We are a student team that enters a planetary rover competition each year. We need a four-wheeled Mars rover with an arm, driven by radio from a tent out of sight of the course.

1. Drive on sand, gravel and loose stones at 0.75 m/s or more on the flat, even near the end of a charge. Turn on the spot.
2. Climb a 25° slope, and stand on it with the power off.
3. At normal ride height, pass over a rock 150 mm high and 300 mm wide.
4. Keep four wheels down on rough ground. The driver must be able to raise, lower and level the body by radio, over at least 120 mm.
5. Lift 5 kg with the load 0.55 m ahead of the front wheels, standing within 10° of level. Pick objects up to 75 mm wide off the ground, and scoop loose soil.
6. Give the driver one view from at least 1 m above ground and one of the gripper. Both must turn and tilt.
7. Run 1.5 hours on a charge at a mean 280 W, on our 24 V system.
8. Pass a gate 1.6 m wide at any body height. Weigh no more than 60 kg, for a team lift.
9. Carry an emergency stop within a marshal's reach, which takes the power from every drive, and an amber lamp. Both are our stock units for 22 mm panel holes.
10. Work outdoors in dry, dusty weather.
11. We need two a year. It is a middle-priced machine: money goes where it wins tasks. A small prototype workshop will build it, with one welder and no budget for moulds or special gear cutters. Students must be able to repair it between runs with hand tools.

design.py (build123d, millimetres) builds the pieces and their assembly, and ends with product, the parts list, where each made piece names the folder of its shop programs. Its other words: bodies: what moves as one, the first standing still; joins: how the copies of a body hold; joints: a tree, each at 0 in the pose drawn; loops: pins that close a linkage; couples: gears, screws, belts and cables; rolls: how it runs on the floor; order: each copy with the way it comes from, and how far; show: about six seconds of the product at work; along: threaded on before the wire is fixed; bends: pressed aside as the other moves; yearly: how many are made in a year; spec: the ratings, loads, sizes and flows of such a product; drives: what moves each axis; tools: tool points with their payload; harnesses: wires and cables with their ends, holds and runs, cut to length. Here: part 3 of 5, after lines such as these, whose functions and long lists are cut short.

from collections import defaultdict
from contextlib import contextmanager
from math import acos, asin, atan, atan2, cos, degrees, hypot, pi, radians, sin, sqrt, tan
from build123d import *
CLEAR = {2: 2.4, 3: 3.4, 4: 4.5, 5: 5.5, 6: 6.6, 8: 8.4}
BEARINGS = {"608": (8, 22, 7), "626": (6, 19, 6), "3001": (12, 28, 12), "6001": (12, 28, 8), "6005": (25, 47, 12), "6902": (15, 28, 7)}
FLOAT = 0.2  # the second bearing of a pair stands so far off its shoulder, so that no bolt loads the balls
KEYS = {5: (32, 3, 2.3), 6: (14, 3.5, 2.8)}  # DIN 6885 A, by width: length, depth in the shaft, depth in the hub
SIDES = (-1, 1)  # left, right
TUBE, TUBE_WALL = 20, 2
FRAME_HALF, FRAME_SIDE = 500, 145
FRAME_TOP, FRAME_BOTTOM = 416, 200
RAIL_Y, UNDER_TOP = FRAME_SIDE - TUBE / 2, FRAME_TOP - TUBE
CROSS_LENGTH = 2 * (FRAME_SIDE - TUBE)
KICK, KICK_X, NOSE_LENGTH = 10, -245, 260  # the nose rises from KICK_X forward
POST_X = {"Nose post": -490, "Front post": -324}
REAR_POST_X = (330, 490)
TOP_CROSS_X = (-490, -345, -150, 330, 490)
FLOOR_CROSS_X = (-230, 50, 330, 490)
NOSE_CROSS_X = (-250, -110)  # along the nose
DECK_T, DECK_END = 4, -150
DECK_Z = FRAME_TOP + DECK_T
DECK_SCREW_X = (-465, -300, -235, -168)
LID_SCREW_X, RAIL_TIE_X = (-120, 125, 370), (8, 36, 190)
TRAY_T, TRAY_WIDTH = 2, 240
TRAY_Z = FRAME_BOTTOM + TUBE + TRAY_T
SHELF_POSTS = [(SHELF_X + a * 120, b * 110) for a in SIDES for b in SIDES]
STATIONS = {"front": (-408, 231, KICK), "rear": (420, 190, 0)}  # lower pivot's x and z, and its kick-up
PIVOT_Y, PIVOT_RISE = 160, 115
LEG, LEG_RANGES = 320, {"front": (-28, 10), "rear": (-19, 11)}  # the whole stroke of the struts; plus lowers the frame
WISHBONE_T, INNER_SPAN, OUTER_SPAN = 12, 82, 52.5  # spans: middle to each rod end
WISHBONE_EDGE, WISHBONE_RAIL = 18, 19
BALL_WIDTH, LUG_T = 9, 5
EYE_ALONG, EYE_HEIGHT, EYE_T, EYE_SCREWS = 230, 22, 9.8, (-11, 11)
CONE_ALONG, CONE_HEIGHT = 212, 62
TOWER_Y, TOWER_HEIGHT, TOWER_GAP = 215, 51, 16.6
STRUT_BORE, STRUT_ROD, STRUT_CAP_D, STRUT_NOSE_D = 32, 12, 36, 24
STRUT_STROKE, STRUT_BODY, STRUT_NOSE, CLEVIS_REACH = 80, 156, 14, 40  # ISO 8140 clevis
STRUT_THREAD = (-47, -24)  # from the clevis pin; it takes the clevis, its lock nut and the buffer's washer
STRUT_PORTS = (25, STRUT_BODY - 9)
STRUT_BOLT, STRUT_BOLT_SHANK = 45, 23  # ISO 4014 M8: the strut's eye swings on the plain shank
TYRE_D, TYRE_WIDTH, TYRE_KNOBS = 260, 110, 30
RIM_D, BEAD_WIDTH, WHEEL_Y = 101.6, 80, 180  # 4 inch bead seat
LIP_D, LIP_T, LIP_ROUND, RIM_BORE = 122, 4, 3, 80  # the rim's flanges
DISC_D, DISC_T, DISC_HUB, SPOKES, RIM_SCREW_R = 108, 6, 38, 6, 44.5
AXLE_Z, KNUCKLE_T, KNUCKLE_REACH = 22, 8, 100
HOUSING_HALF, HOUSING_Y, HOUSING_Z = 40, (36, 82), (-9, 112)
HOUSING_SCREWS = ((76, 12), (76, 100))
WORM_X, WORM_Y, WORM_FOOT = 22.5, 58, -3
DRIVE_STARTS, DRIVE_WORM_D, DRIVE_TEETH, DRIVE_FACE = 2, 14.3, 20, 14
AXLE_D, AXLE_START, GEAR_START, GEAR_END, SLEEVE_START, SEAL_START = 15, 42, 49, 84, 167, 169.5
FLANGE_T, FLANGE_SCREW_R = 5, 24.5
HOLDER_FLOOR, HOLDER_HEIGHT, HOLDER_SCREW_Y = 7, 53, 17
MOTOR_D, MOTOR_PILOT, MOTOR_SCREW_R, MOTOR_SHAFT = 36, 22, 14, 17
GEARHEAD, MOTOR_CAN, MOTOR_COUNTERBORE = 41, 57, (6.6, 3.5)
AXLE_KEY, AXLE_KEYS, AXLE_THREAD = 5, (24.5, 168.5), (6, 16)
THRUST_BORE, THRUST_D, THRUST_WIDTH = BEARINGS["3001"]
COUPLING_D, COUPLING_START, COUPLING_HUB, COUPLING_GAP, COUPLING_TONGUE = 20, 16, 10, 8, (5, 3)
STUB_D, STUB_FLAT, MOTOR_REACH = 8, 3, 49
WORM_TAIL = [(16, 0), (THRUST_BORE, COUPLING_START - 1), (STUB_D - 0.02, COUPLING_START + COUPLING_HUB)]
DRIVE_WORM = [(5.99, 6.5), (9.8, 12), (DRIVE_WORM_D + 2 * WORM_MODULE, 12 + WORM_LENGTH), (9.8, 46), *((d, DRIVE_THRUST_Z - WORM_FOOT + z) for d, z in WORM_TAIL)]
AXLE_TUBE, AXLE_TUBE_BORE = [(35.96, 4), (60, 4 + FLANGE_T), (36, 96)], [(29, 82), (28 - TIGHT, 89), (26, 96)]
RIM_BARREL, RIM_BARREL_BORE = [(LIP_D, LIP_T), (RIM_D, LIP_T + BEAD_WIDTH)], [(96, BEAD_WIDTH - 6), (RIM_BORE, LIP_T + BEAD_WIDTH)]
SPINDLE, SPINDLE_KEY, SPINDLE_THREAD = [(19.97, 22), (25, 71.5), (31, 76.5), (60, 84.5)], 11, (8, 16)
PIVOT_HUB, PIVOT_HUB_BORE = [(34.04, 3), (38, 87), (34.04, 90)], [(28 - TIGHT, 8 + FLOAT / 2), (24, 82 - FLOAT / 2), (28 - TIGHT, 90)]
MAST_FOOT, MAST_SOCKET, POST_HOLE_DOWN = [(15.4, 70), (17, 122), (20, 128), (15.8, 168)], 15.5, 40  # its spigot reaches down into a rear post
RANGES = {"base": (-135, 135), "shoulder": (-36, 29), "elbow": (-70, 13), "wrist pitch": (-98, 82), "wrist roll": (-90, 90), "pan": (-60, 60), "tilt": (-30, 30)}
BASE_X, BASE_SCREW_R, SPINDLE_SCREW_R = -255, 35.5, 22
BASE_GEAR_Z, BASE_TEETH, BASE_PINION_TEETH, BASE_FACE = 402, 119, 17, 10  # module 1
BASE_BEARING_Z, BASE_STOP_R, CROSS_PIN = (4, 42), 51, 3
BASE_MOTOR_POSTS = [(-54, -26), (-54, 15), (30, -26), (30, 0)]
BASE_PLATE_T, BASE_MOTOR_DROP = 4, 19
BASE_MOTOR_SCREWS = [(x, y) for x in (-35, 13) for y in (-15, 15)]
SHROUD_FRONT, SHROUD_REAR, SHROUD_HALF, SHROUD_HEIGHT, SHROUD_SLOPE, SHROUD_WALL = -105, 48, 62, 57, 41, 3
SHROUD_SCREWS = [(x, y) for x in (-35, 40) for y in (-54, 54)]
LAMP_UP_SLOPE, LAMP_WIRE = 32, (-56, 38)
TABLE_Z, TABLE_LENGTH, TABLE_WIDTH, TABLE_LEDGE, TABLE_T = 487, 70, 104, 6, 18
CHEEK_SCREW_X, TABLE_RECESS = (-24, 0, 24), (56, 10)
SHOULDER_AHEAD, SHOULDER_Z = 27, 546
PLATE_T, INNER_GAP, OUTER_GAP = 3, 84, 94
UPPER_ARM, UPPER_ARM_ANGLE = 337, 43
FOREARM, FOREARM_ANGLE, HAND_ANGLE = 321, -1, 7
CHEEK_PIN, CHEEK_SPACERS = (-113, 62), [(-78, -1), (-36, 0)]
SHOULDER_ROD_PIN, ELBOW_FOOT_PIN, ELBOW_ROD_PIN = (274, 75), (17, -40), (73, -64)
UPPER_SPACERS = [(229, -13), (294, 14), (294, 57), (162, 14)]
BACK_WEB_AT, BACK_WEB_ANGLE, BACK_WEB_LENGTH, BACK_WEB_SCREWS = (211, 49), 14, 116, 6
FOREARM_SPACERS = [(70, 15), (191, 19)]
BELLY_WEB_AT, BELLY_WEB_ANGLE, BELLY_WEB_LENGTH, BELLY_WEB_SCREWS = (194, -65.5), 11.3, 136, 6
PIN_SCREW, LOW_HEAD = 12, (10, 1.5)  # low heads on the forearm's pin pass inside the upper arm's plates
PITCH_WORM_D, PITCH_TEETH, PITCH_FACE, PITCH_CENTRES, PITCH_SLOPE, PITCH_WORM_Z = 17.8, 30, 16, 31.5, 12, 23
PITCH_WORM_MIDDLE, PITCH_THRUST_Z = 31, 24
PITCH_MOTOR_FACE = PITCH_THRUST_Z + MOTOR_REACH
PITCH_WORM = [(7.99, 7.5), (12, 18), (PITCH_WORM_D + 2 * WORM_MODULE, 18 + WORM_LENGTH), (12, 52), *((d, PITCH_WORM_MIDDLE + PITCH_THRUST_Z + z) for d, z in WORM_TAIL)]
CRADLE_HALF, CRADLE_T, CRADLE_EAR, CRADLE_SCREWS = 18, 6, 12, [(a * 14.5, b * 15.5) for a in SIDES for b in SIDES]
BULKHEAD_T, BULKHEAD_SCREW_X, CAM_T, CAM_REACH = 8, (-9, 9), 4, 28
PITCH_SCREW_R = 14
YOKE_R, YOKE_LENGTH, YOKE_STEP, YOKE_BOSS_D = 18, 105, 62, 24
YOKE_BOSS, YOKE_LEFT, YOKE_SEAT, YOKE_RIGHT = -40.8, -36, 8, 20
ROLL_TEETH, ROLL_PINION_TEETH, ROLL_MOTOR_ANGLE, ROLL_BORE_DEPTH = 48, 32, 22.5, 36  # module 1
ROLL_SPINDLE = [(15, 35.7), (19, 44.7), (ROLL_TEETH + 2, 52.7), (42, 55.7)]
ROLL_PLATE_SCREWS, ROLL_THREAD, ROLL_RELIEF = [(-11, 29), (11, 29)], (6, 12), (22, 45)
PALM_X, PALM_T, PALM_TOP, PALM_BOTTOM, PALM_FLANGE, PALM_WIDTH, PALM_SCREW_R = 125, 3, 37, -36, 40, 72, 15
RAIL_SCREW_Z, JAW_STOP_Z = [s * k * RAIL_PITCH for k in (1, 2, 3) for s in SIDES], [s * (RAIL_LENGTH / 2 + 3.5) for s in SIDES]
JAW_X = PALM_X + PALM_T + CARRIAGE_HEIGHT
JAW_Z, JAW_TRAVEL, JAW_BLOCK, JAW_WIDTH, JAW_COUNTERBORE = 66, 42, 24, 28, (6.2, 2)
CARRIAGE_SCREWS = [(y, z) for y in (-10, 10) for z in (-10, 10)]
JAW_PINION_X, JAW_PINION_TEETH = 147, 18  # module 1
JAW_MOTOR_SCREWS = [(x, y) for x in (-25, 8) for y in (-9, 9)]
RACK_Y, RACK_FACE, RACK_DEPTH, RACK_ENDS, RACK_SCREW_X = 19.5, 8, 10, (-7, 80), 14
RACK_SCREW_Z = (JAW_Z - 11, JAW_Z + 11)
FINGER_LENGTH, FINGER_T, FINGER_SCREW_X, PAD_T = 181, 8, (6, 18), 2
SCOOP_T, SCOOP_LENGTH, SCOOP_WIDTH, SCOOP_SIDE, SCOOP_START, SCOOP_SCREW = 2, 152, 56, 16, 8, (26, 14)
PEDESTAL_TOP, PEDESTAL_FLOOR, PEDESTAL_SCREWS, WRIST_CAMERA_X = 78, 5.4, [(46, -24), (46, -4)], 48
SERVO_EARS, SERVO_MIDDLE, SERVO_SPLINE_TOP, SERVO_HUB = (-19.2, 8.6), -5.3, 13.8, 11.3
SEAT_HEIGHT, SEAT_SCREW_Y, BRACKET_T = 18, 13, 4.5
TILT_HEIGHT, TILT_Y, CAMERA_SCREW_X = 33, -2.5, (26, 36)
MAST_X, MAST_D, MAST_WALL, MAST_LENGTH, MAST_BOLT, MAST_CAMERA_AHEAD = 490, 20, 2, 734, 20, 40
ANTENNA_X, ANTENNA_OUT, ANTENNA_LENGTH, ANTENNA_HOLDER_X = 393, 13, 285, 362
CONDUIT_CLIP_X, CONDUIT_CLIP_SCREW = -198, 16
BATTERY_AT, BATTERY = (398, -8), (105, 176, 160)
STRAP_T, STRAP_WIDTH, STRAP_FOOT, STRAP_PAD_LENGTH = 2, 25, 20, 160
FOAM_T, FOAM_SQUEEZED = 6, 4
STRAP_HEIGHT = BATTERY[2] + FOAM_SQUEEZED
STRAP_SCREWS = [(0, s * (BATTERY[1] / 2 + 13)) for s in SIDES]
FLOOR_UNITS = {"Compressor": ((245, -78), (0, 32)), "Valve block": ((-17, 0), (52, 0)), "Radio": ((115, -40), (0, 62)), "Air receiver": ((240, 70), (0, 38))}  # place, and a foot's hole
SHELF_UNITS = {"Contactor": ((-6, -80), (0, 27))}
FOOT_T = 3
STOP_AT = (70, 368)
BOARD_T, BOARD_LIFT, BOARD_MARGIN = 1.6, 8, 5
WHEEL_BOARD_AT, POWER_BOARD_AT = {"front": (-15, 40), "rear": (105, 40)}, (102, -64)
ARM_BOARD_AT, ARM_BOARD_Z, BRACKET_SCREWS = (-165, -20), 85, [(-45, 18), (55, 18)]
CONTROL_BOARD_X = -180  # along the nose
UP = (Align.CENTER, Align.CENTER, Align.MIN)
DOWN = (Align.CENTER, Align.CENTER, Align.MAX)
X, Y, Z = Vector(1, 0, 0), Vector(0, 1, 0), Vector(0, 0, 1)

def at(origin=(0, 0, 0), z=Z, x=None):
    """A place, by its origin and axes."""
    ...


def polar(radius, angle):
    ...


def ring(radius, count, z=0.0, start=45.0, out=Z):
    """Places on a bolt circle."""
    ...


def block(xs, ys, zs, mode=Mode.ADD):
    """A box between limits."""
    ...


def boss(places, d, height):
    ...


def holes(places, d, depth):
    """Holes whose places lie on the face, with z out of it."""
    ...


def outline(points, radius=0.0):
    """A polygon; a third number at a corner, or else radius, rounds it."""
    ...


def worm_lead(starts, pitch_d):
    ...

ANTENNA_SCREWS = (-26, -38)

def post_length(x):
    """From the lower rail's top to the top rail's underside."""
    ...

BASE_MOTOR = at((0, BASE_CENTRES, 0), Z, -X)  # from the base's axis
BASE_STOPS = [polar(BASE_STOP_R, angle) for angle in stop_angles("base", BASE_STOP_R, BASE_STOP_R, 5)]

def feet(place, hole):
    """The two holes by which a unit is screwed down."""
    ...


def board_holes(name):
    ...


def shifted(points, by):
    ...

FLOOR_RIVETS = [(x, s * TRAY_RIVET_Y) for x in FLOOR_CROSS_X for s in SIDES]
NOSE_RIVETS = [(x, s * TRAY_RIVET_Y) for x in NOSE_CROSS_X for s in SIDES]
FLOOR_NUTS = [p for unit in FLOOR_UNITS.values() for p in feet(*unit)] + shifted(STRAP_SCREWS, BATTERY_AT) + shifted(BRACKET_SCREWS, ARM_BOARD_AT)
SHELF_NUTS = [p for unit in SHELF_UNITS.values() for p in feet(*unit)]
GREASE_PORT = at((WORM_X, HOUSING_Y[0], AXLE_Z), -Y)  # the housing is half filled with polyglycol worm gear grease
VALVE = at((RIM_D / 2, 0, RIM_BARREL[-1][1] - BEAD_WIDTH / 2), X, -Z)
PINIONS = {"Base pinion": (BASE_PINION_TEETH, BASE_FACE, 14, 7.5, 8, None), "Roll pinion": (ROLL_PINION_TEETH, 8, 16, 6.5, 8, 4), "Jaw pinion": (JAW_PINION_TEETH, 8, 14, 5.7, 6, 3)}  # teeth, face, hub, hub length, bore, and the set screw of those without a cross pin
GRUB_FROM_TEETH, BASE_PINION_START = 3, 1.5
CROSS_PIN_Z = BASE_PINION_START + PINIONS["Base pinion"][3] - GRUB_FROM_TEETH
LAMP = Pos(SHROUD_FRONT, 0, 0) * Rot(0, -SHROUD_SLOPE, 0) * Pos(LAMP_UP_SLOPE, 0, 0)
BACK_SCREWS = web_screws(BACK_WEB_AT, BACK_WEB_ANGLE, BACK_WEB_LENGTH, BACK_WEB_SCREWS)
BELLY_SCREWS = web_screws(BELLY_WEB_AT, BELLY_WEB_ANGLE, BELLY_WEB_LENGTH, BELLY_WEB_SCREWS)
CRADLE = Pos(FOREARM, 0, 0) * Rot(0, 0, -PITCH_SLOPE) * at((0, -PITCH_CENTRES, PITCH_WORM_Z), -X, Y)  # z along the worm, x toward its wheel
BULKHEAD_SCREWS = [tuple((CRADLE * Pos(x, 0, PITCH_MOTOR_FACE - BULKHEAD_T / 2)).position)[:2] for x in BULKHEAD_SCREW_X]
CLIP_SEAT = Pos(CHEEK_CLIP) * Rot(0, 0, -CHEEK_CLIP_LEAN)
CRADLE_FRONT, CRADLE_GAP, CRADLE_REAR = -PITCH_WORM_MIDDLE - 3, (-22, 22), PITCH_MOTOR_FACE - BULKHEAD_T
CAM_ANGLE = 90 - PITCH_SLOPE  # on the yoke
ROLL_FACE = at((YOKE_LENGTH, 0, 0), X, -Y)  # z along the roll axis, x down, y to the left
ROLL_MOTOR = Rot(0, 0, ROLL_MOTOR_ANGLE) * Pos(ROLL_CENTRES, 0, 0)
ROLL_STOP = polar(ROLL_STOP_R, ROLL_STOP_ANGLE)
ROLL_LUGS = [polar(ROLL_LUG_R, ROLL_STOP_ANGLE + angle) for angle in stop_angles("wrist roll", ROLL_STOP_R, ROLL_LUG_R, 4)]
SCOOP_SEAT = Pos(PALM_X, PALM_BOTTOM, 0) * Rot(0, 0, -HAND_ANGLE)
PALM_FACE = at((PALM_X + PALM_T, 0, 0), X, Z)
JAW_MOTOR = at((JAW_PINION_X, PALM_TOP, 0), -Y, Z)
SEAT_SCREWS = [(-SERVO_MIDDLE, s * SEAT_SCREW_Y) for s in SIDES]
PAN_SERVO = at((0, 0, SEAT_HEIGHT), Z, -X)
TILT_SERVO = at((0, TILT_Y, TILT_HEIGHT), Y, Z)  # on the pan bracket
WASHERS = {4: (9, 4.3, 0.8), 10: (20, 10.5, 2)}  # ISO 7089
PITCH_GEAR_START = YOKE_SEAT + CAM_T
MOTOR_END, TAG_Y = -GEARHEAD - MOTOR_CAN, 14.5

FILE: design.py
def make_tube_plug():
    bore = TUBE - 2 * TUBE_WALL
    with BuildPart() as plug:
        Box(TUBE, TUBE, 3, align=UP)
        chamfer(plug.edges().group_by(Axis.Z)[-1], 1)
        Box(bore - 2.4, bore - 2.4, 11, align=DOWN)
        with Locations(*[(0, 0, -2.4 * k) for k in range(1, 5)]):
            Box(bore, bore, 0.9)  # ribs, as the tube bends them
        Box(bore - 4.8, bore - 4.8, 11, align=DOWN, mode=Mode.SUBTRACT)
    return plug.part


def make_grommet():
    with BuildPart() as grommet:
        revolve(Plane.XZ * outline([(2.5, 2), (7, 2), (7, 0), (5, 0), (5, -DECK_T), (5.8, -DECK_T), (4.5, -DECK_T - 3), (2.5, -DECK_T - 3)]), Axis.Z)
    return grommet.part


MOUNT_HEIGHT = 4.5


def make_tie_mount():
    """The bundle runs along y."""
    with BuildPart() as mount:
        block((-9.5, 9.5), (-9.5, 9.5), (0, 1.2))
        block((-3, 3), (-4.5, 4.5), (0, MOUNT_HEIGHT))
        block((-4, 4), (-2.6, 2.6), (1.2, 3.3), Mode.SUBTRACT)
    return mount.part


CONDUIT_D = 19


def make_conduit_clip():
    """Lies on z = 0; the conduit runs along y."""
    middle = CONDUIT_D / 2 + 1.5
    with BuildPart() as clip:
        boss([at((0, -6, middle), Y)], CONDUIT_D + 3, 12)
        block((0, CONDUIT_CLIP_SCREW + 6), (-6, 6), (0, 2))
        holes([at((0, 6, middle), Y)], CONDUIT_D, 12)
        holes([(CONDUIT_CLIP_SCREW, 0, 2)], CLEAR[4], 2)
    return clip.part


# ======== Where each copy stands, what it moves with, and when it is fitted

PLACES, BODIES = defaultdict(list), defaultdict(list, frame=[])
JOINS, JOINTS, LOOPS, COUPLES, DRIVES, BUFFERS, STEPS, STANDARD = [], [], [], [], [], [], [[]], {}
SCREW_NORMS = {"Cap screw": "ISO4762 M", "Button screw": "ISO7380 M", "Hex bolt": "ISO4017 M", "Set screw": "ISO4026 M", "Tapping screw": "TAPPING "}


def spot(place, point=(0, 0, 0)):
    """A point of a place, in the rover's frame."""
    return [round(v, 4) for v in (place * Pos(point)).position]


def heading(place, way=Z):
    return [round(v, 6) for v in (place * Pos(Vector(way).normalized())).position - place.position]


def new_copy(piece, place, body):
    PLACES[piece].append(place)
    BODIES[body].append(f"{piece}-{len(PLACES[piece])}")
    return BODIES[body][-1]


def unit(parts, way, travel=40):
    """Fits copies (piece, place, body) in one step; they come from way, in the rover's frame."""
    names = [new_copy(*part) for part in parts]
    STEPS[-1].append({"put": names, "from": list(way), "travel": travel})
    return names


def fit(piece, place, body, way=Z, travel=40):
    """Fits one copy; it comes from way, in its own frame."""
    return unit([(piece, place, body)], heading(place, way), travel)[0]


def fit_all(piece, places, body, way=Z, travel=40):
    """Fits several copies, with a step for each direction."""
    lots = defaultdict(list)
    for place in places:
        lots[tuple(heading(place, way))].append((piece, place, body))
    return [name for direction, parts in lots.items() for name in unit(parts, direction, travel)]


@contextmanager
def bench(name, way, travel=100):
    """What is fitted inside is built aside, and then goes in as one."""
    STEPS.append([])
    yield
    steps = STEPS.pop()
    STEPS[-1] += [{"group": name, "steps": steps}, {"put": ["@" + name], "from": list(way), "travel": travel}]


def screws(kind, d, length, places, body, travel=None, dry=False):
    """Short machine screws stretch too little to stay tight, so they get thread lock, except on plastics that it cracks."""
    locked = not dry and kind != "Tapping screw" and d >= 3 and length <= 4 * d
    piece = f"{kind} {SCREW_NORMS[kind].split(' ')[1]}{d}x{length}" + ", thread lock" * locked
    STANDARD[piece] = {"bought": f"{SCREW_NORMS[kind]}{d}x{length}", "finish": "stainless steel"}
    return fit_all(piece, places, body, travel=travel or length + 1)


def lock_nuts(d, places, body, travel=15):
    STANDARD[f"Lock nut M{d}"] = {"bought": f"ISO10511 M{d}"}
    return [fit(f"Lock nut M{d}", place, body, travel=travel) for place in places]


def washers(d, places, body):
    STANDARD[f"Washer M{d}"] = {"bought": f"ISO7089 M{d}"}
    return fit_all(f"Washer M{d}", places, body, travel=25)


def bearing(number, place, shaft_body, housing_body, way=Z, travel=20):
    """Gives the inner and the outer ring."""
    rings = [f"Bearing {number} inner ring", f"Bearing {number} outer ring"]
    if number.startswith("6"):
        STANDARD.update({name: {"bought": f"BEARING {number}"} for name in rings})
    return unit([(rings[0], place, shaft_body), (rings[1], place, housing_body)], heading(place, way), travel)


def key(width, shaft, d, z, body):
    STANDARD[f"Key {width}x{width}"] = {"bought": f"parallel key DIN 6885 A {width} x {width} x {KEYS[width][0]}", "material": "steel C45", "finish": "steel"}
    return fit(f"Key {width}x{width}", shaft * at((d / 2 - KEYS[width][1], 0, z), X, Z), body, travel=width)


def join(kind, first, *others):
    JOINS.extend([first, other, kind] for other in others)


def joint(name, on, moves, place, axis=Z, span=None, kind="hinge", **more):
    JOINTS.append({"name": name, "type": kind, "on": on, "moves": moves, "at": spot(place), "axis": heading(place, axis), **({"range": list(span)} if span else {}), **more})


def couple(follows, leader, ratio, between):
    COUPLES.append({"follows": follows, "drive": leader, "ratio": ratio, "between": between})


def drive(name, by, rated, peak, speed, **more):
    DRIVES.append({"joint": name, "by": by, "rated": rated, "peak": peak, "speed": speed, **more})


def stroke_used(foot, pivot, pin, span):
    """How far a cylinder shortens and lengthens while pin swings through span about pivot's z."""
    lengths = [((pivot * Rot(0, 0, angle) * pivot.inverse() * pin).position - foot.position).length for angle in (0, *span)]
    return sorted(round(length - lengths[0], 1) for length in lengths[1:])


NOSE = Pos(KICK_X, 0, FRAME_BOTTOM + TUBE / 2) * Rot(0, KICK, 0)
NOSE_TRAY = NOSE * Pos(0, 0, TUBE / 2)
SHELF_Z = TRAY_Z + OUTER_GAP + TRAY_T
STOP_BUTTON = at((FRAME_HALF + PLATE_T, *STOP_AT), X, Y)
FRAME, BOARD_COPIES = {}, {}
BOARD_PLACES = {
    "power": Pos(*POWER_BOARD_AT, SHELF_Z + BOARD_LIFT),
    "front": Pos(*WHEEL_BOARD_AT["front"], SHELF_Z + BOARD_LIFT),
    "rear": Pos(*WHEEL_BOARD_AT["rear"], SHELF_Z + BOARD_LIFT),
    "arm": at((ARM_BOARD_AT[0], ARM_BOARD_AT[1] - BOARD_LIFT, TRAY_Z + ARM_BOARD_Z), -Y, X),
    "control": NOSE_TRAY * Pos(CONTROL_BOARD_X, 0, TRAY_T + BOARD_LIFT) * Rot(0, 0, -90),
}


def station(end):
    """The middle between a pair of legs, at their lower pivots."""
    x, z, kick = STATIONS[end]
    return Pos(x, 0, z) * Rot(0, kick, 0)


def tower_rise(end):
    """Height of a strut's upper pin above the lower pivots."""
    _, z, kick = STATIONS[end]
    return (FRAME_TOP - z + (TOWER_GAP / 2 + LUG_T) * sin(radians(kick))) / cos(radians(kick)) + TOWER_HEIGHT


def weld_frame():
    """TIG welds throughout, ground flush under deck, lid and trays."""
    for s in SIDES:
        FRAME["bottom", s] = fit("Bottom rail", at((KICK_X, s * RAIL_Y, FRAME_BOTTOM + TUBE / 2), X, Z), "frame", X)
        FRAME["nose", s] = fit("Nose rail", NOSE * at((-NOSE_LENGTH, s * RAIL_Y, 0), X, Z), "frame", -Z)
        join("weld", FRAME["nose", s], FRAME["bottom", s])
        if s < 0:
            floor = fit_all("Cross tube", [at((x, -CROSS_LENGTH / 2, FRAME_BOTTOM + TUBE / 2), Y, Z) for x in FLOOR_CROSS_X], "frame")
            nose = fit_all("Cross tube", [NOSE * at((x, -CROSS_LENGTH / 2, 0), Y, Z) for x in NOSE_CROSS_X], "frame")
        join("weld", FRAME["bottom", s], *floor)
        join("weld", FRAME["nose", s], *nose)
    for s, piece in zip(SIDES, ("Left top rail", "Right top rail")):
        posts = [fit(name, Pos(x, s * RAIL_Y, FRAME_TOP - TUBE - post_length(x)), "frame") for name, x in [*POST_X.items(), *(("Rear post", x) for x in REAR_POST_X)]]
        top = FRAME["top", s] = fit(piece, at((-FRAME_HALF, s * RAIL_Y, FRAME_TOP - TUBE / 2), X, Z), "frame", X)
        if s < 0:
            roof = fit_all("Cross tube", [at((x, -CROSS_LENGTH / 2, FRAME_TOP - TUBE / 2), Y, -Z) for x in TOP_CROSS_X], "frame")
        join("weld", FRAME["nose", s], *posts[:2])
        join("weld", FRAME["bottom", s], *posts[2:])
        join("weld", top, *posts, *roof)
        FRAME["front", s], FRAME["rear", s], FRAME["roof"] = *posts[1:3], roof
        for end, pair, rail in zip(STATIONS, (posts[:2], posts[2:]), (FRAME["nose", s], FRAME["bottom", s])):
            for fore, post_copy in zip(SIDES, pair):
                middle = fore * INNER_SPAN - (BALL_WIDTH + LUG_T) / 2
                backing = [post_copy]
                if end == "front":
                    corner = sorted(POST_X.values())[fore > 0] + TUBE / 2, s * (FRAME_SIDE - LUG_T / 2), UNDER_TOP
                    backing.append(fit("Lug gusset", at(corner, -Y, X), "frame", Z * -s))
                    join("weld", backing[1], post_copy, top)
                join("weld", fit("Pivot lug", station(end) * at((middle - s * LUG_T / 2, s * PIVOT_Y, 0), X * s, Y * s), "frame", X), *backing, rail)
                plate = "Tall tower plate" if (end, fore) == ("front", -1) else "Tower plate"
                join("weld", fit(plate, station(end) * at(((fore * (TOWER_GAP + LUG_T) - s * LUG_T) / 2, s * TOWER_Y, tower_rise(end)), X * s, Y * s), "frame", X + Y), top)
    join("weld", fit("Stop panel", STOP_BUTTON * Pos(0, 0, -PLATE_T), "frame"), roof[-1])


CONDUIT_CLIP = at((CONDUIT_CLIP_X, -FRAME_SIDE, FRAME_TOP - TUBE / 2), -Y, X)
ANTENNA_HOLDER = at((ANTENNA_HOLDER_X, -FRAME_SIDE, FRAME_TOP - TUBE / 2), -Y, X)


def finish_frame():
    """Rivet nuts, rear end plugs and the mast foot; the rails' front ends stay open."""
    side_nuts = [CONDUIT_CLIP * Pos(CONDUIT_CLIP_SCREW, 0), *(ANTENNA_HOLDER * Pos(x, 0) for x in ANTENNA_SCREWS)]
    for s in SIDES:
        places = [Pos(x, s * RAIL_Y, FRAME_TOP) for x in DECK_SCREW_X + LID_SCREW_X] + side_nuts * (s < 0)
        join("crimp", FRAME["top", s], *fit_all("Rivet nut", places, "frame", travel=12))
    for rail, s, z in (("bottom", -1, FRAME_BOTTOM), ("bottom", 1, FRAME_BOTTOM), ("top", 1, UNDER_TOP)):
        join("press", FRAME[rail, s], fit("Tube plug", at((FRAME_HALF, s * RAIL_Y, z + TUBE / 2), X, Y), "frame"))
    fit("Mast foot", Pos(MAST_X, -RAIL_Y, FRAME_TOP - MAST_FOOT[0][1]), "frame", travel=80)
    screws("Button screw", 5, 12, [at((FRAME_HALF, -RAIL_Y, UNDER_TOP - POST_HOLE_DOWN), X)], "frame")


def fit_tray(piece, z, nuts, way, travel):
    """A sheet whose top is at z, with clinch nuts pressed into its underside."""
    with bench(piece.lower(), way, travel):
        sheet = fit(piece, Pos(0, 0, z - TRAY_T), "frame")
        join("press", sheet, *fit_all("Clinch nut", [at((*p, z - TRAY_T), -Z) for p in nuts], "frame", travel=5))


def fit_board(piece, name):
    place = BOARD_PLACES[name]
    corners = [place * Pos(p) for p in board_holes(piece)]
    fit_all("Board spacer", [p * Pos(0, 0, -BOARD_LIFT) for p in corners], "frame", travel=10)
    BOARD_COPIES[name] = fit(piece, place, "frame", travel=20)
    screws("Cap screw", 3, 16, [p * Pos(0, 0, BOARD_T) for p in corners], "frame")
    lock_nuts(3, [p * at((0, 0, -BOARD_LIFT - TRAY_T), -Z) for p in corners], "frame")


def fit_units(units, z):
    for piece, (place, hole) in units.items():
        fit(piece, Pos(*place, z), "frame", travel=FRAME_TOP - z)
        screws("Button screw", 4, 8, [Pos(*p, z + FOOT_T) for p in feet(place, hole)], "frame", dry=piece == "Radio")


def fit_equipment():
    fit_tray("Floor tray", TRAY_Z, FLOOR_NUTS, X, 760)
    STEPS[-1][-1] = {"put": ["@floor tray"], "path": [[0, 0, 4], [760, 0, 0]]}  # its nuts pass over the cross tubes
    fit_all("Blind rivet", [Pos(*p, TRAY_Z) for p in FLOOR_RIVETS], "frame", travel=10)
    fit("Nose tray", NOSE_TRAY, "frame", -X, 180)
    fit_all("Blind rivet", [NOSE_TRAY * Pos(*p, TRAY_T) for p in NOSE_RIVETS], "frame", travel=10)
    fit_board("Control board", "control")
    unit([(piece, STOP_BUTTON, "frame") for piece in ("Stop button", "Stop button head")], X)
    fit("Panel nut", STOP_BUTTON * at((0, 0, -PLATE_T), -Z), "frame")
    bed = Pos(*BATTERY_AT, TRAY_Z + TRAY_T)
    fit("Battery chock", Pos(*BATTERY_AT, TRAY_Z), "frame", travel=200)
    fit("Battery", bed, "frame", travel=200)
    with bench("battery strap", Z, 200):
        strap = fit("Battery strap", bed, "frame")
        join("glue", fit("Battery pad", bed * Pos(0, 0, STRAP_HEIGHT - FOAM_T), "frame", -Z), strap)
    screws("Button screw", 4, 10, [bed * Pos(*p, STRAP_T) for p in STRAP_SCREWS], "frame")
    fit_units(FLOOR_UNITS, TRAY_Z)
    fit("Board bracket", Pos(*ARM_BOARD_AT, TRAY_Z), "frame", travel=20)
    screws("Button screw", 4, 8, [Pos(*p, TRAY_Z + TRAY_T) for p in shifted(BRACKET_SCREWS, ARM_BOARD_AT)], "frame")
    fit_board("Arm board", "arm")
    fit_all("Long spacer", [Pos(*p, TRAY_Z) for p in SHELF_POSTS], "frame")
    screws("Button screw", 4, 10, [at((*p, TRAY_Z - TRAY_T), -Z) for p in SHELF_POSTS], "frame")
    fit_tray("Shelf", SHELF_Z, SHELF_NUTS, Z, 110)
    screws("Button screw", 4, 10, [Pos(*p, SHELF_Z) for p in SHELF_POSTS], "frame")
    fit_units(SHELF_UNITS, SHELF_Z)
    for end in STATIONS:
        fit_board("Wheel board", end)
    fit_board("Power board", "power")


def fit_wishbone(piece, place, body, knuckle):
    """A wishbone with its four rod ends."""
    fit(piece, place, body)
    for span, y, inward, ball_body in ((INNER_SPAN, 0, Y, "frame"), (OUTER_SPAN, LEG, -Y, knuckle)):
        ends = [place * at((s * span, y, 0), -inward, Z) for s in SIDES]
        fit_all("Jam nut", [end * Pos(0, 0, -WISHBONE_EDGE) for end in ends], body, travel=5)
        for end in ends:
            unit([("Rod end body", end, body), ("Rod end ball", end, ball_body)], heading(end), 25)


def fit_coupling_hub(place, rotor):
    fit("Coupling hub", place, rotor, travel=15)
    screws("Set screw", 4, 6, [place * at((STUB_FLAT + 6, 0, COUPLING_HUB / 2), X)], rotor)


def fit_worm(piece, steps, lead, place, rotor, body):
    """A worm is screwed in through its wheel's teeth. Its double-row bearing takes the thrust both ways, and its far journal floats."""
    shoulder = place * Pos(0, 0, steps[-len(WORM_TAIL)][1])
    with bench(rotor, heading(place), steps[-1][1] + 20):
        screw = fit(piece, place, rotor)
        inner, _ = bearing("3001", shoulder, rotor, body, travel=30)
        fit("Circlip", shoulder * Pos(0, 0, THRUST_WIDTH + 0.05), rotor, travel=20)
        fit_coupling_hub(shoulder * Pos(0, 0, COUPLING_START), rotor)
    STEPS[-1][-1].update(lead=lead, at=spot(place))
    join("press", screw, inner)
    fit("Bearing nut", shoulder * Pos(0, 0, THRUST_WIDTH), body)  # with thread lock
    fit("Coupling disc", shoulder * Pos(0, 0, COUPLING_START + COUPLING_HUB + COUPLING_GAP / 2), rotor)
    joint(rotor, body, rotor, place)
    return screw


MOTOR_HUB = Pos(0, 0, MOTOR_REACH - COUPLING_START - 2 * COUPLING_HUB - COUPLING_GAP)

def fit_wheel_drive(leg, knuckle):
    """Two braked gear motors, whose worms turn one wheel on the axle. Gives each motor's copy and place, and the copy of its filter sleeve."""
    body, wheel, axle = f"{leg} knuckle", f"{leg} wheel", knuckle * at((0, 0, AXLE_Z), Y, X)
    holder, shaft = knuckle * Pos(0, WORM_Y, HOUSING_Z[1]), axle * Pos(0, 0, AXLE_START)
    rotors = {f"{leg} worm {k}": knuckle * Pos(s * WORM_X, WORM_Y, WORM_FOOT) for k, s in enumerate(SIDES, 1)}
    housing = fit("Gear housing", knuckle, body)
    fit("Grease nipple", knuckle * GREASE_PORT, body, travel=8)
    footings = [bearing("626", place, rotor, body, travel=120) for rotor, place in rotors.items()]
    join("press", housing, *(outer for _, outer in footings))
    joint(wheel, body, wheel, axle * Pos(0, 0, WHEEL_Y))
    with bench(f"{leg} axle cartridge", heading(axle), 45):  # each ring is pressed with an anvil behind it; the cartridge then slides into the housing
        tube = fit("Axle tube", axle * Pos(0, 0, HOUSING_Y[1] - AXLE_TUBE[0][1]), body)
        outboard = bearing("6902", axle * Pos(0, 0, SLEEVE_START - BEARINGS["6902"][2]), wheel, body, -Z, 95)
        with bench(f"{leg} axle", heading(axle, -Z), 160):
            spindle = fit("Axle", shaft, wheel)
            key(AXLE_KEY, shaft, AXLE_D, AXLE_KEYS[0], wheel)
            gear = fit("Drive worm gear", axle * Pos(0, 0, GEAR_START), wheel, -Z, 45)
            inboard = bearing("6902", shaft, wheel, body, -Z)
        join("press", spindle, inboard[0], outboard[0])
        join("press", tube, outboard[1], fit("Axle seal", axle * Pos(0, 0, SEAL_START), body, travel=65))
    screws("Cap screw", 4, 12, [axle * p for p in ring(FLANGE_SCREW_R, 4, HOUSING_Y[1] + FLANGE_T)], body)
    for s, (rotor, foot) in zip(SIDES, rotors.items()):
        screw = fit_worm("Drive worm", DRIVE_WORM, worm_lead(DRIVE_STARTS, DRIVE_WORM_D), foot * at(x=X * s), rotor, body)
        couple(rotor, wheel, s * DRIVE_TEETH / DRIVE_STARTS, [screw, gear])
    motors = []
    with bench(f"{leg} motors", heading(knuckle), 20):
        fit("Motor holder", holder, body)
        for s, rotor in zip(SIDES, rotors):
            face = holder * at((s * WORM_X, 0, HOLDER_FLOOR), -Z, X * s)
            head, can, stub = unit([("Wheel gearhead", face, body), ("Wheel motor", face, body), ("Wheel motor shaft", face * Rot(0, 0, 90), rotor)], heading(knuckle), 70)
            screws("Cap screw", 3, 8, [face * Pos(0, b * MOTOR_SCREW_R, HOLDER_FLOOR - MOTOR_COUNTERBORE[1]) for b in SIDES], body)
            fit_coupling_hub(face * Rot(0, 0, 90) * MOTOR_HUB, rotor)
            dust_sleeve = fit("Filter sleeve", face * Pos(0, 0, MOTOR_END + 3), body, -Z)
            join("press", can, dust_sleeve)
            motors.append((can, face, dust_sleeve))
    seats = [holder * Pos(0, s * HOLDER_SCREW_Y, HOLDER_FLOOR) for s in SIDES]
    washers(4, seats, body)
    screws("Cap screw", 4, 16, [p * Pos(0, 0, WASHERS[4][2]) for p in seats], body)
    for s in SIDES:
        fit("Knuckle plate", knuckle * at((s * (HOUSING_HALF + KNUCKLE_T / 2), 0, 0), X, Y), body, Z * s)
        screws("Cap screw", 5, 16, [knuckle * at((s * (HOUSING_HALF + KNUCKLE_T), *p), X * s) for p in HOUSING_SCREWS], body)
    drive(wheel, [head, stub], 10.5, 24, 450, brake=True)
    return motors


def fit_wheel(leg, knuckle):
    wheel, axle, rim_face = f"{leg} wheel", knuckle * at((0, 0, AXLE_Z), Y, X), WHEEL_Y + BEAD_WIDTH / 2
    disc_face = rim_face + LIP_T + DISC_T
    fit("Seal sleeve", axle * Pos(0, 0, SLEEVE_START), wheel, travel=70)
    key(AXLE_KEY, axle * Pos(0, 0, AXLE_START), AXLE_D, AXLE_KEYS[1], wheel)
    with bench(wheel, heading(axle), 110):
        barrel = fit("Rim barrel", axle * Pos(0, 0, rim_face - RIM_BARREL[-1][1]), wheel)
        tyre = fit("Tyre", at(spot(axle, (0, 0, WHEEL_Y)), heading(axle), -Z), wheel, travel=100)
        hole = PLACES["Rim barrel"][-1] * VALVE
        valve, stem = unit([("Valve foot", hole, wheel), ("Valve stem", hole, wheel)], heading(hole, -Z), 5)
        join("glue", valve, stem)  # vulcanised by the tube's maker
        join("press", barrel, tyre, valve)  # the air in the tube presses beads and valve home; the tube is left off
        fit("Bead ring", axle * at((0, 0, rim_face + LIP_T), -Z, X), wheel, -Z)
        fit("Spoke disc", axle * Pos(0, 0, disc_face - DISC_HUB), wheel)
        screws("Button screw", 5, 20, [axle * p for p in ring(RIM_SCREW_R, SPOKES, disc_face, 30)], wheel)
    fit("Hub washer", axle * Pos(0, 0, disc_face), wheel)
    screws("Cap screw", 6, 16, [axle * Pos(0, 0, disc_face + 2)], wheel)
    return tyre


def fit_strut(leg, root, upper, end, side):
    """The air cylinder from the tower to the upper wishbone. Gives its two elbows, as copies and places."""
    top, pin = root * Pos(0, TOWER_Y - PIVOT_Y, tower_rise(end)), upper * Pos(0, EYE_ALONG, WISHBONE_T / 2 + EYE_HEIGHT)
    barrel = at(top.position, pin.position - top.position, heading(station(end), X))
    rod = barrel * Pos(0, 0, (pin.position - top.position).length)
    body, piston = f"{leg} strut", f"{leg} piston"
    ports = [barrel * at((STRUT_CAP_D / 2, 0, z), X, (0, side, way)) for z, way in zip(STRUT_PORTS, (0.5, -1.5))]
    with bench(body, heading(barrel, Y * -side), 60):
        caps, _, ram = unit([("Strut caps", barrel, body), ("Strut barrel", barrel, body), ("Strut rod", rod, piston)], Z)
        buffer = fit("Strut buffer", barrel * Pos(0, 0, STRUT_BODY + STRUT_NOSE), body, travel=90)
        join("glue", buffer, caps)
        BUFFERS.append([buffer, *washers(10, [rod * Pos(0, 0, STRUT_THREAD[0])], piston)])
        fit("Rod nut", rod * Pos(0, 0, -CLEVIS_REACH - 5), piston)
        fit("Strut clevis", rod, piston)
        elbows = fit_all("Air elbow", ports, body, travel=10)
    fit("Strut bolt", top * at((TOWER_GAP / 2 + LUG_T, 0, 0), X), "frame", travel=STRUT_BOLT + 1)
    lock_nuts(8, [top * at((-TOWER_GAP / 2 - LUG_T, 0, 0), -X)], "frame", 20)
    fit("Clevis pin", rod * at(z=X), piston, travel=30)
    fit("Clevis clip", rod * at((-11.125, 0, 0), X, Y * side), piston, -X, 15)
    joint(body, "frame", body, barrel, X)
    joint(piston, body, piston, rod, Z, stroke_used(top, upper * at(z=X), pin, LEG_RANGES[end]), "slide")
    LOOPS.append({"between": [piston, f"{leg} upper wishbone"], "at": spot(pin), "axis": heading(root, X)})
    drive(f"{leg} leg", [caps, ram], *{"front": (62, 70), "rear": (82, 92)}[end], 10)  # 643 N at 8 bar and 724 N at 9, on the shortest lever: 97 or 128 mm
    return list(zip(elbows, ports))


def fit_leg(leg, end, side):
    _, height, kick = STATIONS[end]
    droop = degrees(asin(((height - TYRE_D / 2) / cos(radians(kick)) + AXLE_Z) / LEG))
    root = station(end) * Rot(0, 0, 90 - 90 * side) * Pos(0, PIVOT_Y, 0)
    lower, upper = root * Rot(-droop, 0, 0), root * Pos(0, 0, PIVOT_RISE) * Rot(-droop, 0, 0)
    knuckle, carrier = root * Pos(0, *polar(LEG, -droop)), f"{leg} knuckle"
    low, high = f"{leg} lower wishbone", f"{leg} upper wishbone"
    joint(f"{leg} leg", "frame", high, upper, X, LEG_RANGES[end])  # each hinge of a leg is a pair of rod ends
    joint(low, "frame", low, lower, X)
    joint(carrier, high, carrier, knuckle * Pos(0, 0, PIVOT_RISE), X)
    LOOPS.append({"between": [low, carrier], "at": spot(knuckle), "axis": heading(root, X)})
    with bench(low, heading(root, Y), 40):
        fit_wishbone("Lower wishbone", lower, low, carrier)
        fit("Bump cone", lower * Pos(0, CONE_ALONG, WISHBONE_T / 2), low)
    with bench(high, heading(root, Y), 40):
        fit_wishbone("Upper wishbone", upper, high, carrier)
        fit("Strut eye", upper * at((0, EYE_ALONG, WISHBONE_T / 2 + EYE_HEIGHT), X, Y), high, Y)
        screws("Cap screw", 5, 20, [upper * at((0, EYE_ALONG + y, -WISHBONE_T / 2), -Z) for y in EYE_SCREWS], high)
    pivots = [root * at((s * INNER_SPAN, 0, z), X * side, Z) for s in SIDES for z in (0, PIVOT_RISE)]
    screws("Hex bolt", 6, 25, [p * Pos(0, 0, BALL_WIDTH / 2) for p in pivots], "frame")
    lock_nuts(6, [p * at((0, 0, -BALL_WIDTH / 2 - LUG_T), -Z, X) for p in pivots], "frame")
    with bench(carrier, heading(root, Y), 60):
        motors = fit_wheel_drive(leg, knuckle)
    screws("Hex bolt", 6, 20, [knuckle * at((s * (OUTER_SPAN + BALL_WIDTH / 2), 0, z), X * s, Z) for s in SIDES for z in (0, PIVOT_RISE)], carrier)
    elbows = fit_strut(leg, root, upper, end, side)
    return {"end": end, "side": side, "upper": upper, "wishbone": BODIES[high][0], "knuckle": knuckle, "motors": motors, "elbows": elbows, "tyre": fit_wheel(leg, knuckle)}


BASE = Pos(BASE_X, 0, DECK_Z)
BASE_MOTOR_FACE = Pos(BASE_X, 0, FRAME_TOP - BASE_MOTOR_DROP - BASE_PLATE_T) * BASE_MOTOR
TURRET = at((BASE_X - SHOULDER_AHEAD, 0, SHOULDER_Z), Y, -X)
UPPER = TURRET * Rot(0, 0, UPPER_ARM_ANGLE)
FORE = UPPER * Pos(UPPER_ARM, 0, 0) * Rot(0, 0, FOREARM_ANGLE - UPPER_ARM_ANGLE)
HAND = FORE * Pos(FOREARM, 0, 0) * Rot(0, 0, HAND_ANGLE - FOREARM_ANGLE)


def fit_pinion(piece, shaft, start, flat, body, way=Z):
    """A pinion on a motor's shaft, with its set screw on the flat."""
    hub_length, grub = PINIONS[piece][3], PINIONS[piece][5]
    gear = fit(piece, shaft * Pos(0, 0, start), body, way, 20)
    screws("Set screw", grub, 4, [shaft * at((flat + 4, 0, start + hub_length - GRUB_FROM_TEETH), X)], body)
    return gear


def fit_base():
    gear_place = Pos(BASE_X, 0, BASE_GEAR_Z) * Rot(0, 0, 90)
    spindle_place, shaft = gear_place * Pos(0, 0, 0.5), BASE_MOTOR_FACE * Rot(0, 0, -90)
    with bench("deck", Z, 120):
        fit("Deck", Pos(0, 0, FRAME_TOP), "frame")
        fit("Grommet", BASE * Pos(LAMP_WIRE), "frame", travel=8)
        with bench("base bearings", Z):
            housing = fit("Base housing", BASE, "frame")
            rings = [bearing("6005", BASE * Pos(0, 0, BASE_BEARING_Z[1]), "turret", "frame")]
            fit("Base sleeve", BASE * at((0, 0, BASE_BEARING_Z[1]), -Z), "turret", travel=45)
            rings.append(bearing("6005", BASE * Pos(0, 0, BASE_BEARING_Z[0]), "turret", "frame", -Z))
        screws("Button screw", 5, 12, [BASE * p for p in ring(BASE_SCREW_R, 4, -DECK_T, out=-Z)], "frame")
        fit_all("Stop screw", [BASE * at((*p, -DECK_T), -Z) for p in BASE_STOPS], "frame", travel=12)
        lock_nuts(5, [BASE * Pos(p) for p in BASE_STOPS], "frame")
        with bench("shroud", Z):
            fit("Shroud", BASE, "frame")
            unit([(piece, BASE * LAMP, "frame") for piece in ("Lamp", "Lamp lens")], heading(LAMP))
            fit("Panel nut", BASE * LAMP * at((0, 0, -SHROUD_WALL), -Z, Y), "frame")
        screws("Tapping screw", 2.9, 13, [BASE * at((*p, -DECK_T), -Z) for p in SHROUD_SCREWS], "frame")
        spindle = fit("Base spindle", spindle_place, "turret", travel=80)
        key(6, spindle_place, 20, SPINDLE_KEY, "turret")
        with bench("base gear", -Z, 40):
            gear = fit("Base gear", gear_place, "turret")
            fit("Stop screw", gear_place * Pos(0, -BASE_STOP_R, BASE_FACE), "turret", travel=12)
        fit("Spindle washer", gear_place * at(z=-Z), "turret")
        screws("Hex bolt", 8, 16, [gear_place * at((0, 0, -2), -Z)], "turret")
    screws("Button screw", 4, 16, [Pos(x, s * RAIL_Y, DECK_Z) for x in DECK_SCREW_X for s in SIDES], "frame")
    with bench("base motor", -Z, 30):
        fit("Base motor plate", BASE_MOTOR_FACE, "frame")
        box, _, stub = unit([("Base gearbox", BASE_MOTOR_FACE, "frame"), ("Base motor", BASE_MOTOR_FACE, "frame"), ("Base motor shaft", shaft, "base pinion")], -Z)
        screws("Button screw", 4, 8, [BASE_MOTOR_FACE * Pos(*p, BASE_PLATE_T) for p in BASE_MOTOR_SCREWS], "frame")
        small = fit("Base pinion", shaft * Pos(0, 0, BASE_PINION_START), "base pinion", travel=20)
        join("press", fit("Cross pin", shaft * at((0, 0, CROSS_PIN_Z), Y, Z), "base pinion", travel=16), small, stub)
        fit_all("Motor spacer", [BASE_MOTOR_FACE * Pos(*p, BASE_PLATE_T) for p in BASE_MOTOR_POSTS], "frame")
    screws("Cap screw", 4, 30, [BASE * BASE_MOTOR * Pos(p) for p in BASE_MOTOR_POSTS], "frame")  # their play sets the mesh
    fit("Turntable", Pos(BASE_X, 0, TABLE_Z), "turret")
    screws("Cap screw", 6, 16, [Pos(BASE_X, 0, TABLE_Z) * p for p in ring(SPINDLE_SCREW_R, 4, TABLE_T - TABLE_RECESS[1])], "turret")
    join("press", spindle, *(inner for inner, _ in rings))
    join("press", housing, *(outer for _, outer in rings))
    joint("base", "frame", "turret", BASE, Z, RANGES["base"])
    joint("base pinion", "frame", "base pinion", shaft)
    couple("base pinion", "base", -BASE_TEETH / BASE_PINION_TEETH, [small, gear])
    drive("base", [box, stub], 23, 40, 8.5)  # 3.5 N m x 7 x 0.95, self-locking


def plate_screws(kind, d, length, link, gap, centres, body, sides=SIDES):
    """Screws through a link's side plates."""
    return screws(kind, d, length, [link * at((*p, s * (gap / 2 + PLATE_T)), Z * s) for s in sides for p in centres], body)


def side_place(link, gap, side):
    return link * Pos(0, 0, side * (gap + PLATE_T) / 2)


def web_place(link, place, angle):
    return link * Pos(place) * Rot(0, 0, angle) * at(z=X, x=-Z)


TURRET_CLIP = TURRET * CLIP_SEAT * Pos(0, 0, -INNER_GAP / 2)


def fit_clip(place, body, d, length):
    fit("Conduit clip", place, body)
    screws("Button screw", d, length, [place * Pos(CONDUIT_CLIP_SCREW, 0, 2)], body)


def fit_inner_link(plate, link, spacers, body, clip=None):
    """Two plates on a hub, whose bearings run on a shaft of the upper arm."""
    half = PIVOT_HUB[-1][1] / 2
    hub = fit("Pivot hub", link * Pos(0, 0, -half), body)
    rings = [bearing("6001", link * at((0, 0, 8 - half), -Z), "upper arm", body)]
    fit("Pivot sleeve", link * Pos(0, 0, 8 - half), "upper arm", travel=90)
    rings.append(bearing("6001", link * Pos(0, 0, half - 8), "upper arm", body))
    shaft = fit("Pivot shaft", link * Pos(0, 0, FLOAT - OUTER_GAP / 2), "upper arm", travel=100)
    left = fit(plate, side_place(link, INNER_GAP, -1), body, -Z)
    if clip:
        fit_clip(clip, body, 3, 5)
    fit_all("Short spacer", [link * Pos(*p, -INNER_GAP / 2) for p in spacers], body)
    right = fit(plate, side_place(link, INNER_GAP, 1), body)
    plate_screws("Button screw", 4, 10, link, INNER_GAP, spacers, body)
    fit_all("Pivot shim", [link * at((0, 0, s * half), Z * s) for s in SIDES], "upper arm")
    join("press", hub, left, right, *(outer for _, outer in rings))
    return shaft


def fit_links():
    fit_inner_link("Turret cheek", TURRET, CHEEK_SPACERS, "turret", TURRET_CLIP)
    fit("Upper arm plate", side_place(UPPER, OUTER_GAP, 1), "upper arm")
    fit_all("Long spacer", [UPPER * Pos(*p, -OUTER_GAP / 2) for p in UPPER_SPACERS], "upper arm", -Z)
    fit("Back web", web_place(UPPER, BACK_WEB_AT, BACK_WEB_ANGLE), "upper arm", X)
    with bench("forearm", -Y):
        fit_inner_link("Forearm plate", FORE, FOREARM_SPACERS, "forearm")
    fit("Upper arm plate", side_place(UPPER, OUTER_GAP, -1), "upper arm", -Z)
    plate_screws("Hex bolt", 8, 16, UPPER, OUTER_GAP, [(0, 0), (UPPER_ARM, 0)], "upper arm")
    plate_screws("Button screw", 4, 10, UPPER, OUTER_GAP, UPPER_SPACERS, "upper arm")
    plate_screws("Button screw", 3, 6, UPPER, OUTER_GAP, BACK_SCREWS, "upper arm")
    joint("shoulder", "turret", "upper arm", TURRET, Z, RANGES["shoulder"])
    joint("elbow", "upper arm", "forearm", FORE, Z, RANGES["elbow"])


def fit_actuator(name, piece, pivot, foot, foot_body, pin, pin_body, motor_side, rated, speed):
    """Gives the actuator's copy and place."""
    along = pin.position - foot.position
    case = at(foot.position, along, Y.cross(along) * motor_side)
    rod, body, ram = case * Pos(0, 0, along.length), f"{name} actuator", f"{name} rod"
    with bench(body, heading(case, X), 120):
        housing, _, pusher = unit([(piece, case, body), (f"{piece} cap", case, body), (f"{piece} rod", rod, ram)], Z)
        for place, link in ((foot, foot_body), (pin, pin_body)):
            size, gap = ("Long", OUTER_GAP) if link == "upper arm" else ("Short", INNER_GAP)
            fit(f"{size} pin", place * Pos(0, 0, -gap / 2), link, travel=70)
            fit_all(f"{size} sleeve", [place * at((0, 0, s * gap / 2), Z * -s) for s in SIDES], link, -Z)
    for place, link in ((foot, foot_body), (pin, pin_body)):
        if link == "forearm":
            fit_all("Low head screw", [place * at((0, 0, s * (INNER_GAP / 2 + PLATE_T)), Z * s) for s in SIDES], link, travel=PIN_SCREW + 1)
        else:
            plate_screws("Button screw", 6, PIN_SCREW, place, OUTER_GAP if link == "upper arm" else INNER_GAP, [(0, 0)], link)
    joint(body, foot_body, body, foot)
    joint(ram, body, ram, rod, Z, stroke_used(foot, pivot, pin, RANGES[name]), "slide")
    LOOPS.append({"between": [ram, pin_body], "at": spot(pin), "axis": list(Y)})
    drive(name, [housing, pusher], rated, rated, speed)
    return housing, case


def fit_camera_head(name, base, body, seat_screw):
    """Pan and tilt on two micro servos. Gives the copy and place of both servos and of the camera, and its own place."""
    pan, tilt = f"{name} camera pan", f"{name} camera tilt"
    bracket = base * Pos(0, 0, SEAT_HEIGHT + SERVO_HUB)
    arm = bracket * TILT_SERVO * Pos(0, 0, SERVO_HUB) * Rot(0, 0, 90)
    fit("Servo seat", base, body)
    screws(*seat_screw, [base * Pos(*p, 3) for p in SEAT_SCREWS], body)
    leads = []
    for axis, on, servo, piece, place in (("pan", body, base * PAN_SERVO, "Pan bracket", bracket), ("tilt", pan, bracket * TILT_SERVO, "Camera arm", arm)):
        moves = f"{name} camera {axis}"
        case, output = unit([("Servo case", servo, on), ("Servo output", servo, moves)], heading(servo), 20)
        screws("Tapping screw", 2.2, 6.5, [servo * Pos(x, 0, 2.5) for x in SERVO_EARS], on)
        join("press", fit(piece, place, moves), output)  # a spline under a screw
        screws("Cap screw", 2, 5, [place * Pos(0, 0, BRACKET_T)], moves, travel=5)
        joint(moves, on, moves, place, Z, RANGES[axis])
        drive(moves, [case, output], 0.06, 0.18, 300)
        leads.append((case, servo))
    leads.append((fit("Camera", arm, tilt, X), arm))
    screws("Cap screw", 2, 8, [arm * Pos(x, 0, BRACKET_T) for x in CAMERA_SCREW_X], tilt)
    return *leads, base


def fit_pitch_drive(wheel):
    cradle = FORE * CRADLE
    in_mesh = cradle * Rot(0, 0, PITCH_TEETH * (90 + PITCH_SLOPE + HAND_ANGLE - FOREARM_ANGLE))
    motor, shaft = cradle * at((0, 0, PITCH_MOTOR_FACE), -Z, X), in_mesh * at((0, 0, PITCH_MOTOR_FACE), -Z, Y)
    with bench("worm cradle", heading(cradle, -Y), 45):
        frame = fit("Worm cradle", cradle, "forearm")
        _, outer = bearing("608", cradle * Pos(0, 0, -PITCH_WORM_MIDDLE), "pitch worm", "forearm", travel=100)
    screw = fit_worm("Pitch worm", PITCH_WORM, worm_lead(1, PITCH_WORM_D), in_mesh * Pos(0, 0, -PITCH_WORM_MIDDLE), "pitch worm", "forearm")
    with bench("pitch motor", heading(cradle), 20):
        fit("Motor bulkhead", cradle * Pos(0, 0, CRADLE_REAR), "forearm")
        case, stub = unit([("Pitch motor", motor, "forearm"), ("Pitch motor shaft", shaft, "pitch worm")], heading(cradle))
        screws("Cap screw", 3, 10, [motor * p for p in ring(MOTOR_SCREW_R, 2, BULKHEAD_T - MOTOR_COUNTERBORE[1], 90)], "forearm")
        fit_coupling_hub(shaft * MOTOR_HUB, "pitch worm")
    screws("Cap screw", 3, 16, [cradle * Pos(*p, PITCH_MOTOR_FACE) for p in CRADLE_SCREWS], "forearm")
    join("press", frame, outer)
    couple("pitch worm", "wrist pitch", PITCH_TEETH, [screw, wheel])
    drive("wrist pitch", [case, stub], 26, 32, 22)  # 3 N m x 30 x 0.29 in an open mesh, self-locking; the peak is at the driver's limit of 2.7 A


def fit_wrist():
    face, spindle_place = HAND * ROLL_FACE, HAND * ROLL_FACE * Pos(0, 0, -ROLL_SPINDLE[0][1])
    motor = face * ROLL_MOTOR
    shaft = motor * Rot(0, 0, 180 / ROLL_PINION_TEETH)
    with bench("wrist", heading(FORE * CRADLE, -Z), 200):
        yoke = fit("Wrist yoke", HAND, "wrist")
        join("press", yoke, fit("Wrist bush", HAND * at((0, 0, YOKE_BOSS), -Z), "wrist"))
        fit("Stop cam", HAND * Pos(0, 0, YOKE_SEAT) * Rot(0, 0, CAM_ANGLE), "wrist")
        wheel = fit("Pitch worm gear", HAND * Pos(0, 0, PITCH_GEAR_START), "wrist")
        fit("Wrist shaft", HAND * Pos(0, 0, -INNER_GAP / 2), "forearm", travel=90)
        screws("Cap screw", 4, 30, [HAND * p for p in ring(PITCH_SCREW_R, 4, PITCH_WORM_Z + PITCH_FACE / 2)], "wrist")
        fit_pitch_drive(wheel)
        with bench("roll drive", heading(face), 120):
            fit("Roll plate", face, "wrist")
            case, stub = unit([("Roll motor", motor * Rot(0, 0, 45), "wrist"), ("Roll motor shaft", shaft, "roll pinion")], heading(face, -Z))
            screws("Cap screw", 3, 8, [motor * p for p in ring(MOTOR_SCREW_R, 4, PLATE_T)], "wrist")
            small = fit_pinion("Roll pinion", shaft, 2.5, 3, "roll pinion")
            screws("Cap screw", 4, 6, [face * Pos(*ROLL_STOP, PLATE_T)], "wrist")  # its head is the roll's hard stop
            with bench("roll spindle", heading(face), 60):
                spindle = fit("Roll spindle", spindle_place, "palm")
                screws("Cap screw", 4, 10, [spindle_place * at((*p, ROLL_SPINDLE[1][1]), -Z) for p in ROLL_LUGS], "palm")
            front = bearing("6902", face * Pos(0, 0, -7), "palm", "wrist", -Z, 40)
            fit("Roll sleeve", face * Pos(0, 0, 7 - ROLL_BORE_DEPTH), "palm", -Z)
            rear = bearing("6902", face * Pos(0, 0, -ROLL_BORE_DEPTH), "palm", "wrist", -Z)
            fit("Roll washer", face * at((0, 0, -ROLL_BORE_DEPTH), -Z), "palm")
            screws("Button screw", 6, 12, [face * at((0, 0, -ROLL_BORE_DEPTH - 1.6), -Z)], "palm")
        screws("Button screw", 4, 10, [face * Pos(*p, PLATE_T) for p in ROLL_PLATE_SCREWS], "wrist")
    plate_screws("Hex bolt", 8, 16, HAND, INNER_GAP, [(0, 0)], "forearm")
    join("press", spindle, front[0], rear[0])
    join("press", yoke, front[1], rear[1])
    joint("wrist pitch", "forearm", "wrist", HAND, Z, RANGES["wrist pitch"])
    joint("wrist roll", "wrist", "palm", face, Z, RANGES["wrist roll"])
    joint("roll pinion", "wrist", "roll pinion", shaft)
    couple("roll pinion", "wrist roll", -ROLL_TEETH / ROLL_PINION_TEETH, [small, spindle])
    drive("wrist roll", [case, stub], 4.2, 8, 60)  # 3 N m x 1.5 x 0.95
    plate_screws("Button screw", 4, 10, FORE, INNER_GAP, BULKHEAD_SCREWS, "forearm")
    fit("Belly web", web_place(FORE, BELLY_WEB_AT, BELLY_WEB_ANGLE), "forearm", -Y)
    plate_screws("Button screw", 3, 6, FORE, INNER_GAP, BELLY_SCREWS, "forearm")


def fit_gripper():
    face, motor = HAND * PALM_FACE, HAND * JAW_MOTOR
    shaft, hub_length = motor * Rot(0, 0, -90), PINIONS["Jaw pinion"][3]
    start = PALM_TOP - RACK_Y - 0.5 - RACK_FACE - hub_length
    jaws, racks = {-1: "left jaw", 1: "right jaw"}, {}
    fit("Palm", HAND, "palm", X)
    screws("Button screw", 4, 10, [face * p for p in ring(PALM_SCREW_R, 4)], "palm")
    box, _, stub = unit([("Gripper gearbox", motor, "palm"), ("Gripper motor", motor, "palm"), ("Gripper motor shaft", shaft, "gripper pinion")], heading(motor, -Z))
    screws("Button screw", 3, 8, [motor * Pos(*p, PALM_T) for p in JAW_MOTOR_SCREWS], "palm")
    _, *carriages = unit([("Gripper rail", face, "palm"), *(("Gripper carriage", face * Pos(s * JAW_Z, 0, 0), jaws[s]) for s in SIDES)], heading(face))
    for row in (RAIL_SCREW_Z[:2], RAIL_SCREW_Z[2:]):
        screws("Cap screw", 3, 8, [face * Pos(z, 0, 3.5) for z in row], "palm")
    STEPS[-1][-1]["aside"] = {carriage: [JAW_TRAVEL * v for v in heading(face, X * -s)] for s, carriage in zip(SIDES, carriages)}
    fit_all("Board spacer", [face * Pos(z, 0, 0) for z in JAW_STOP_Z], "palm", travel=10)  # they keep the carriages on the rail
    screws("Cap screw", 3, 12, [face * Pos(z, 0, BOARD_LIFT) for z in JAW_STOP_Z], "palm")
    for s, piece in zip(SIDES, ("Left jaw block", "Right jaw block")):
        place, rack = HAND * Pos(JAW_X, 0, s * JAW_Z), HAND * at((JAW_PINION_X, RACK_Y, 0), Z * s, X * s)
        fit(piece, place, jaws[s], X)
        screws("Cap screw", 3, 25, [place * at((JAW_BLOCK - JAW_COUNTERBORE[1], *p), X) for p in CARRIAGE_SCREWS], jaws[s])
        finger = fit("Finger", place * Pos(0, 0, -s * (JAW_WIDTH + FINGER_T) / 2), jaws[s], X)
        screws("Cap screw", 4, 35, [place * at((x, 0, s * JAW_WIDTH / 2), Z * s) for x in FINGER_SCREW_X], jaws[s])
        join("glue", fit("Finger pad", place * Pos(FINGER_LENGTH, 0, -s * (JAW_WIDTH / 2 + FINGER_T + PAD_T / 2)), jaws[s], Z * -s, 10), finger)
        racks[s] = fit("Jaw rack", rack, jaws[s], travel=90)
        screws("Cap screw", 3, 12, [rack * at((RACK_SCREW_X, RACK_FACE, z), Y) for z in RACK_SCREW_Z], jaws[s])
    gear = fit_pinion("Jaw pinion", shaft, start, 2.5, "gripper pinion")
    scoop = HAND * SCOOP_SEAT * at((SCOOP_START, PALM_T, 0), X, -Z)
    fit("Sample scoop", scoop, "palm")
    screws("Button screw", 3, 5, [scoop * at((s * SCOOP_SCREW[1], SCOOP_T, SCOOP_SCREW[0] - SCOOP_START), Y) for s in SIDES], "palm")
    joint("grip", "palm", jaws[1], face * Pos(JAW_Z, 0, 5), -X, (0, JAW_TRAVEL), "slide")
    joint("left jaw", "palm", jaws[-1], face * Pos(-JAW_Z, 0, 5), X, (0, JAW_TRAVEL), "slide")
    joint("gripper pinion", "palm", "gripper pinion", motor, -Z)
    couple("gripper pinion", "grip", degrees(2 / JAW_PINION_TEETH), [gear, racks[1]])
    couple("left jaw", "gripper pinion", radians(JAW_PINION_TEETH / 2), [racks[-1], gear])
    drive("grip", [box, stub], 160, 250, 5.6)  # 1.5 N m on a 9 mm radius: 80 N at each jaw, self-locking


MAST = Pos(MAST_X, -RAIL_Y, FRAME_TOP + MAST_FOOT[2][1] - MAST_FOOT[0][1])
MAST_TOP = MAST * Pos(0, 0, MAST_LENGTH)


def fit_masts():
    fit("Camera pedestal", HAND, "wrist", Y)
    screws("Cap screw", 4, 12, [HAND * at((x, YOKE_R + PEDESTAL_FLOOR, z), Y) for x, z in PEDESTAL_SCREWS], "wrist", travel=70, dry=True)
    with bench("mast", Z, 50):
        join("weld", fit("Mast", MAST, "frame"), fit("Mast plate", MAST_TOP, "frame"))
    screws("Cap screw", 4, 30, [MAST * at((-MAST_D / 2, 0, MAST_BOLT), -X)], "frame")
    lock_nuts(4, [MAST * at((MAST_D / 2, 0, MAST_BOLT), X)], "frame")
    with bench("antenna", -Y, 20):
        holder = fit("Antenna holder", ANTENNA_HOLDER, "frame")
        join("glue", fit("Antenna", Pos(ANTENNA_X, -FRAME_SIDE - ANTENNA_OUT, FRAME_TOP - TUBE / 2), "frame", X), holder)
    screws("Button screw", 4, 16, [ANTENNA_HOLDER * Pos(x, 0, 4) for x in ANTENNA_SCREWS], "frame", dry=True)
    fit_clip(CONDUIT_CLIP, "frame", 4, 16)


weld_frame()
finish_frame()
fit_equipment()
LEGS = {f"{hand} {end}": fit_leg(f"{hand} {end}", end, side) for end in STATIONS for hand, side in zip(("left", "right"), SIDES)}
fit_base()
with bench("arm", Z):
    fit_links()
    SHOULDER_ACTUATOR = fit_actuator("shoulder", "Long actuator", TURRET, TURRET * Pos(CHEEK_PIN), "turret", UPPER * Pos(SHOULDER_ROD_PIN), "upper arm", 1, 112, 2.7)
    ELBOW_ACTUATOR = fit_actuator("elbow", "Actuator", FORE, UPPER * Pos(ELBOW_FOOT_PIN), "upper arm", FORE * Pos(ELBOW_ROD_PIN), "forearm", -1, 55, 3.5)
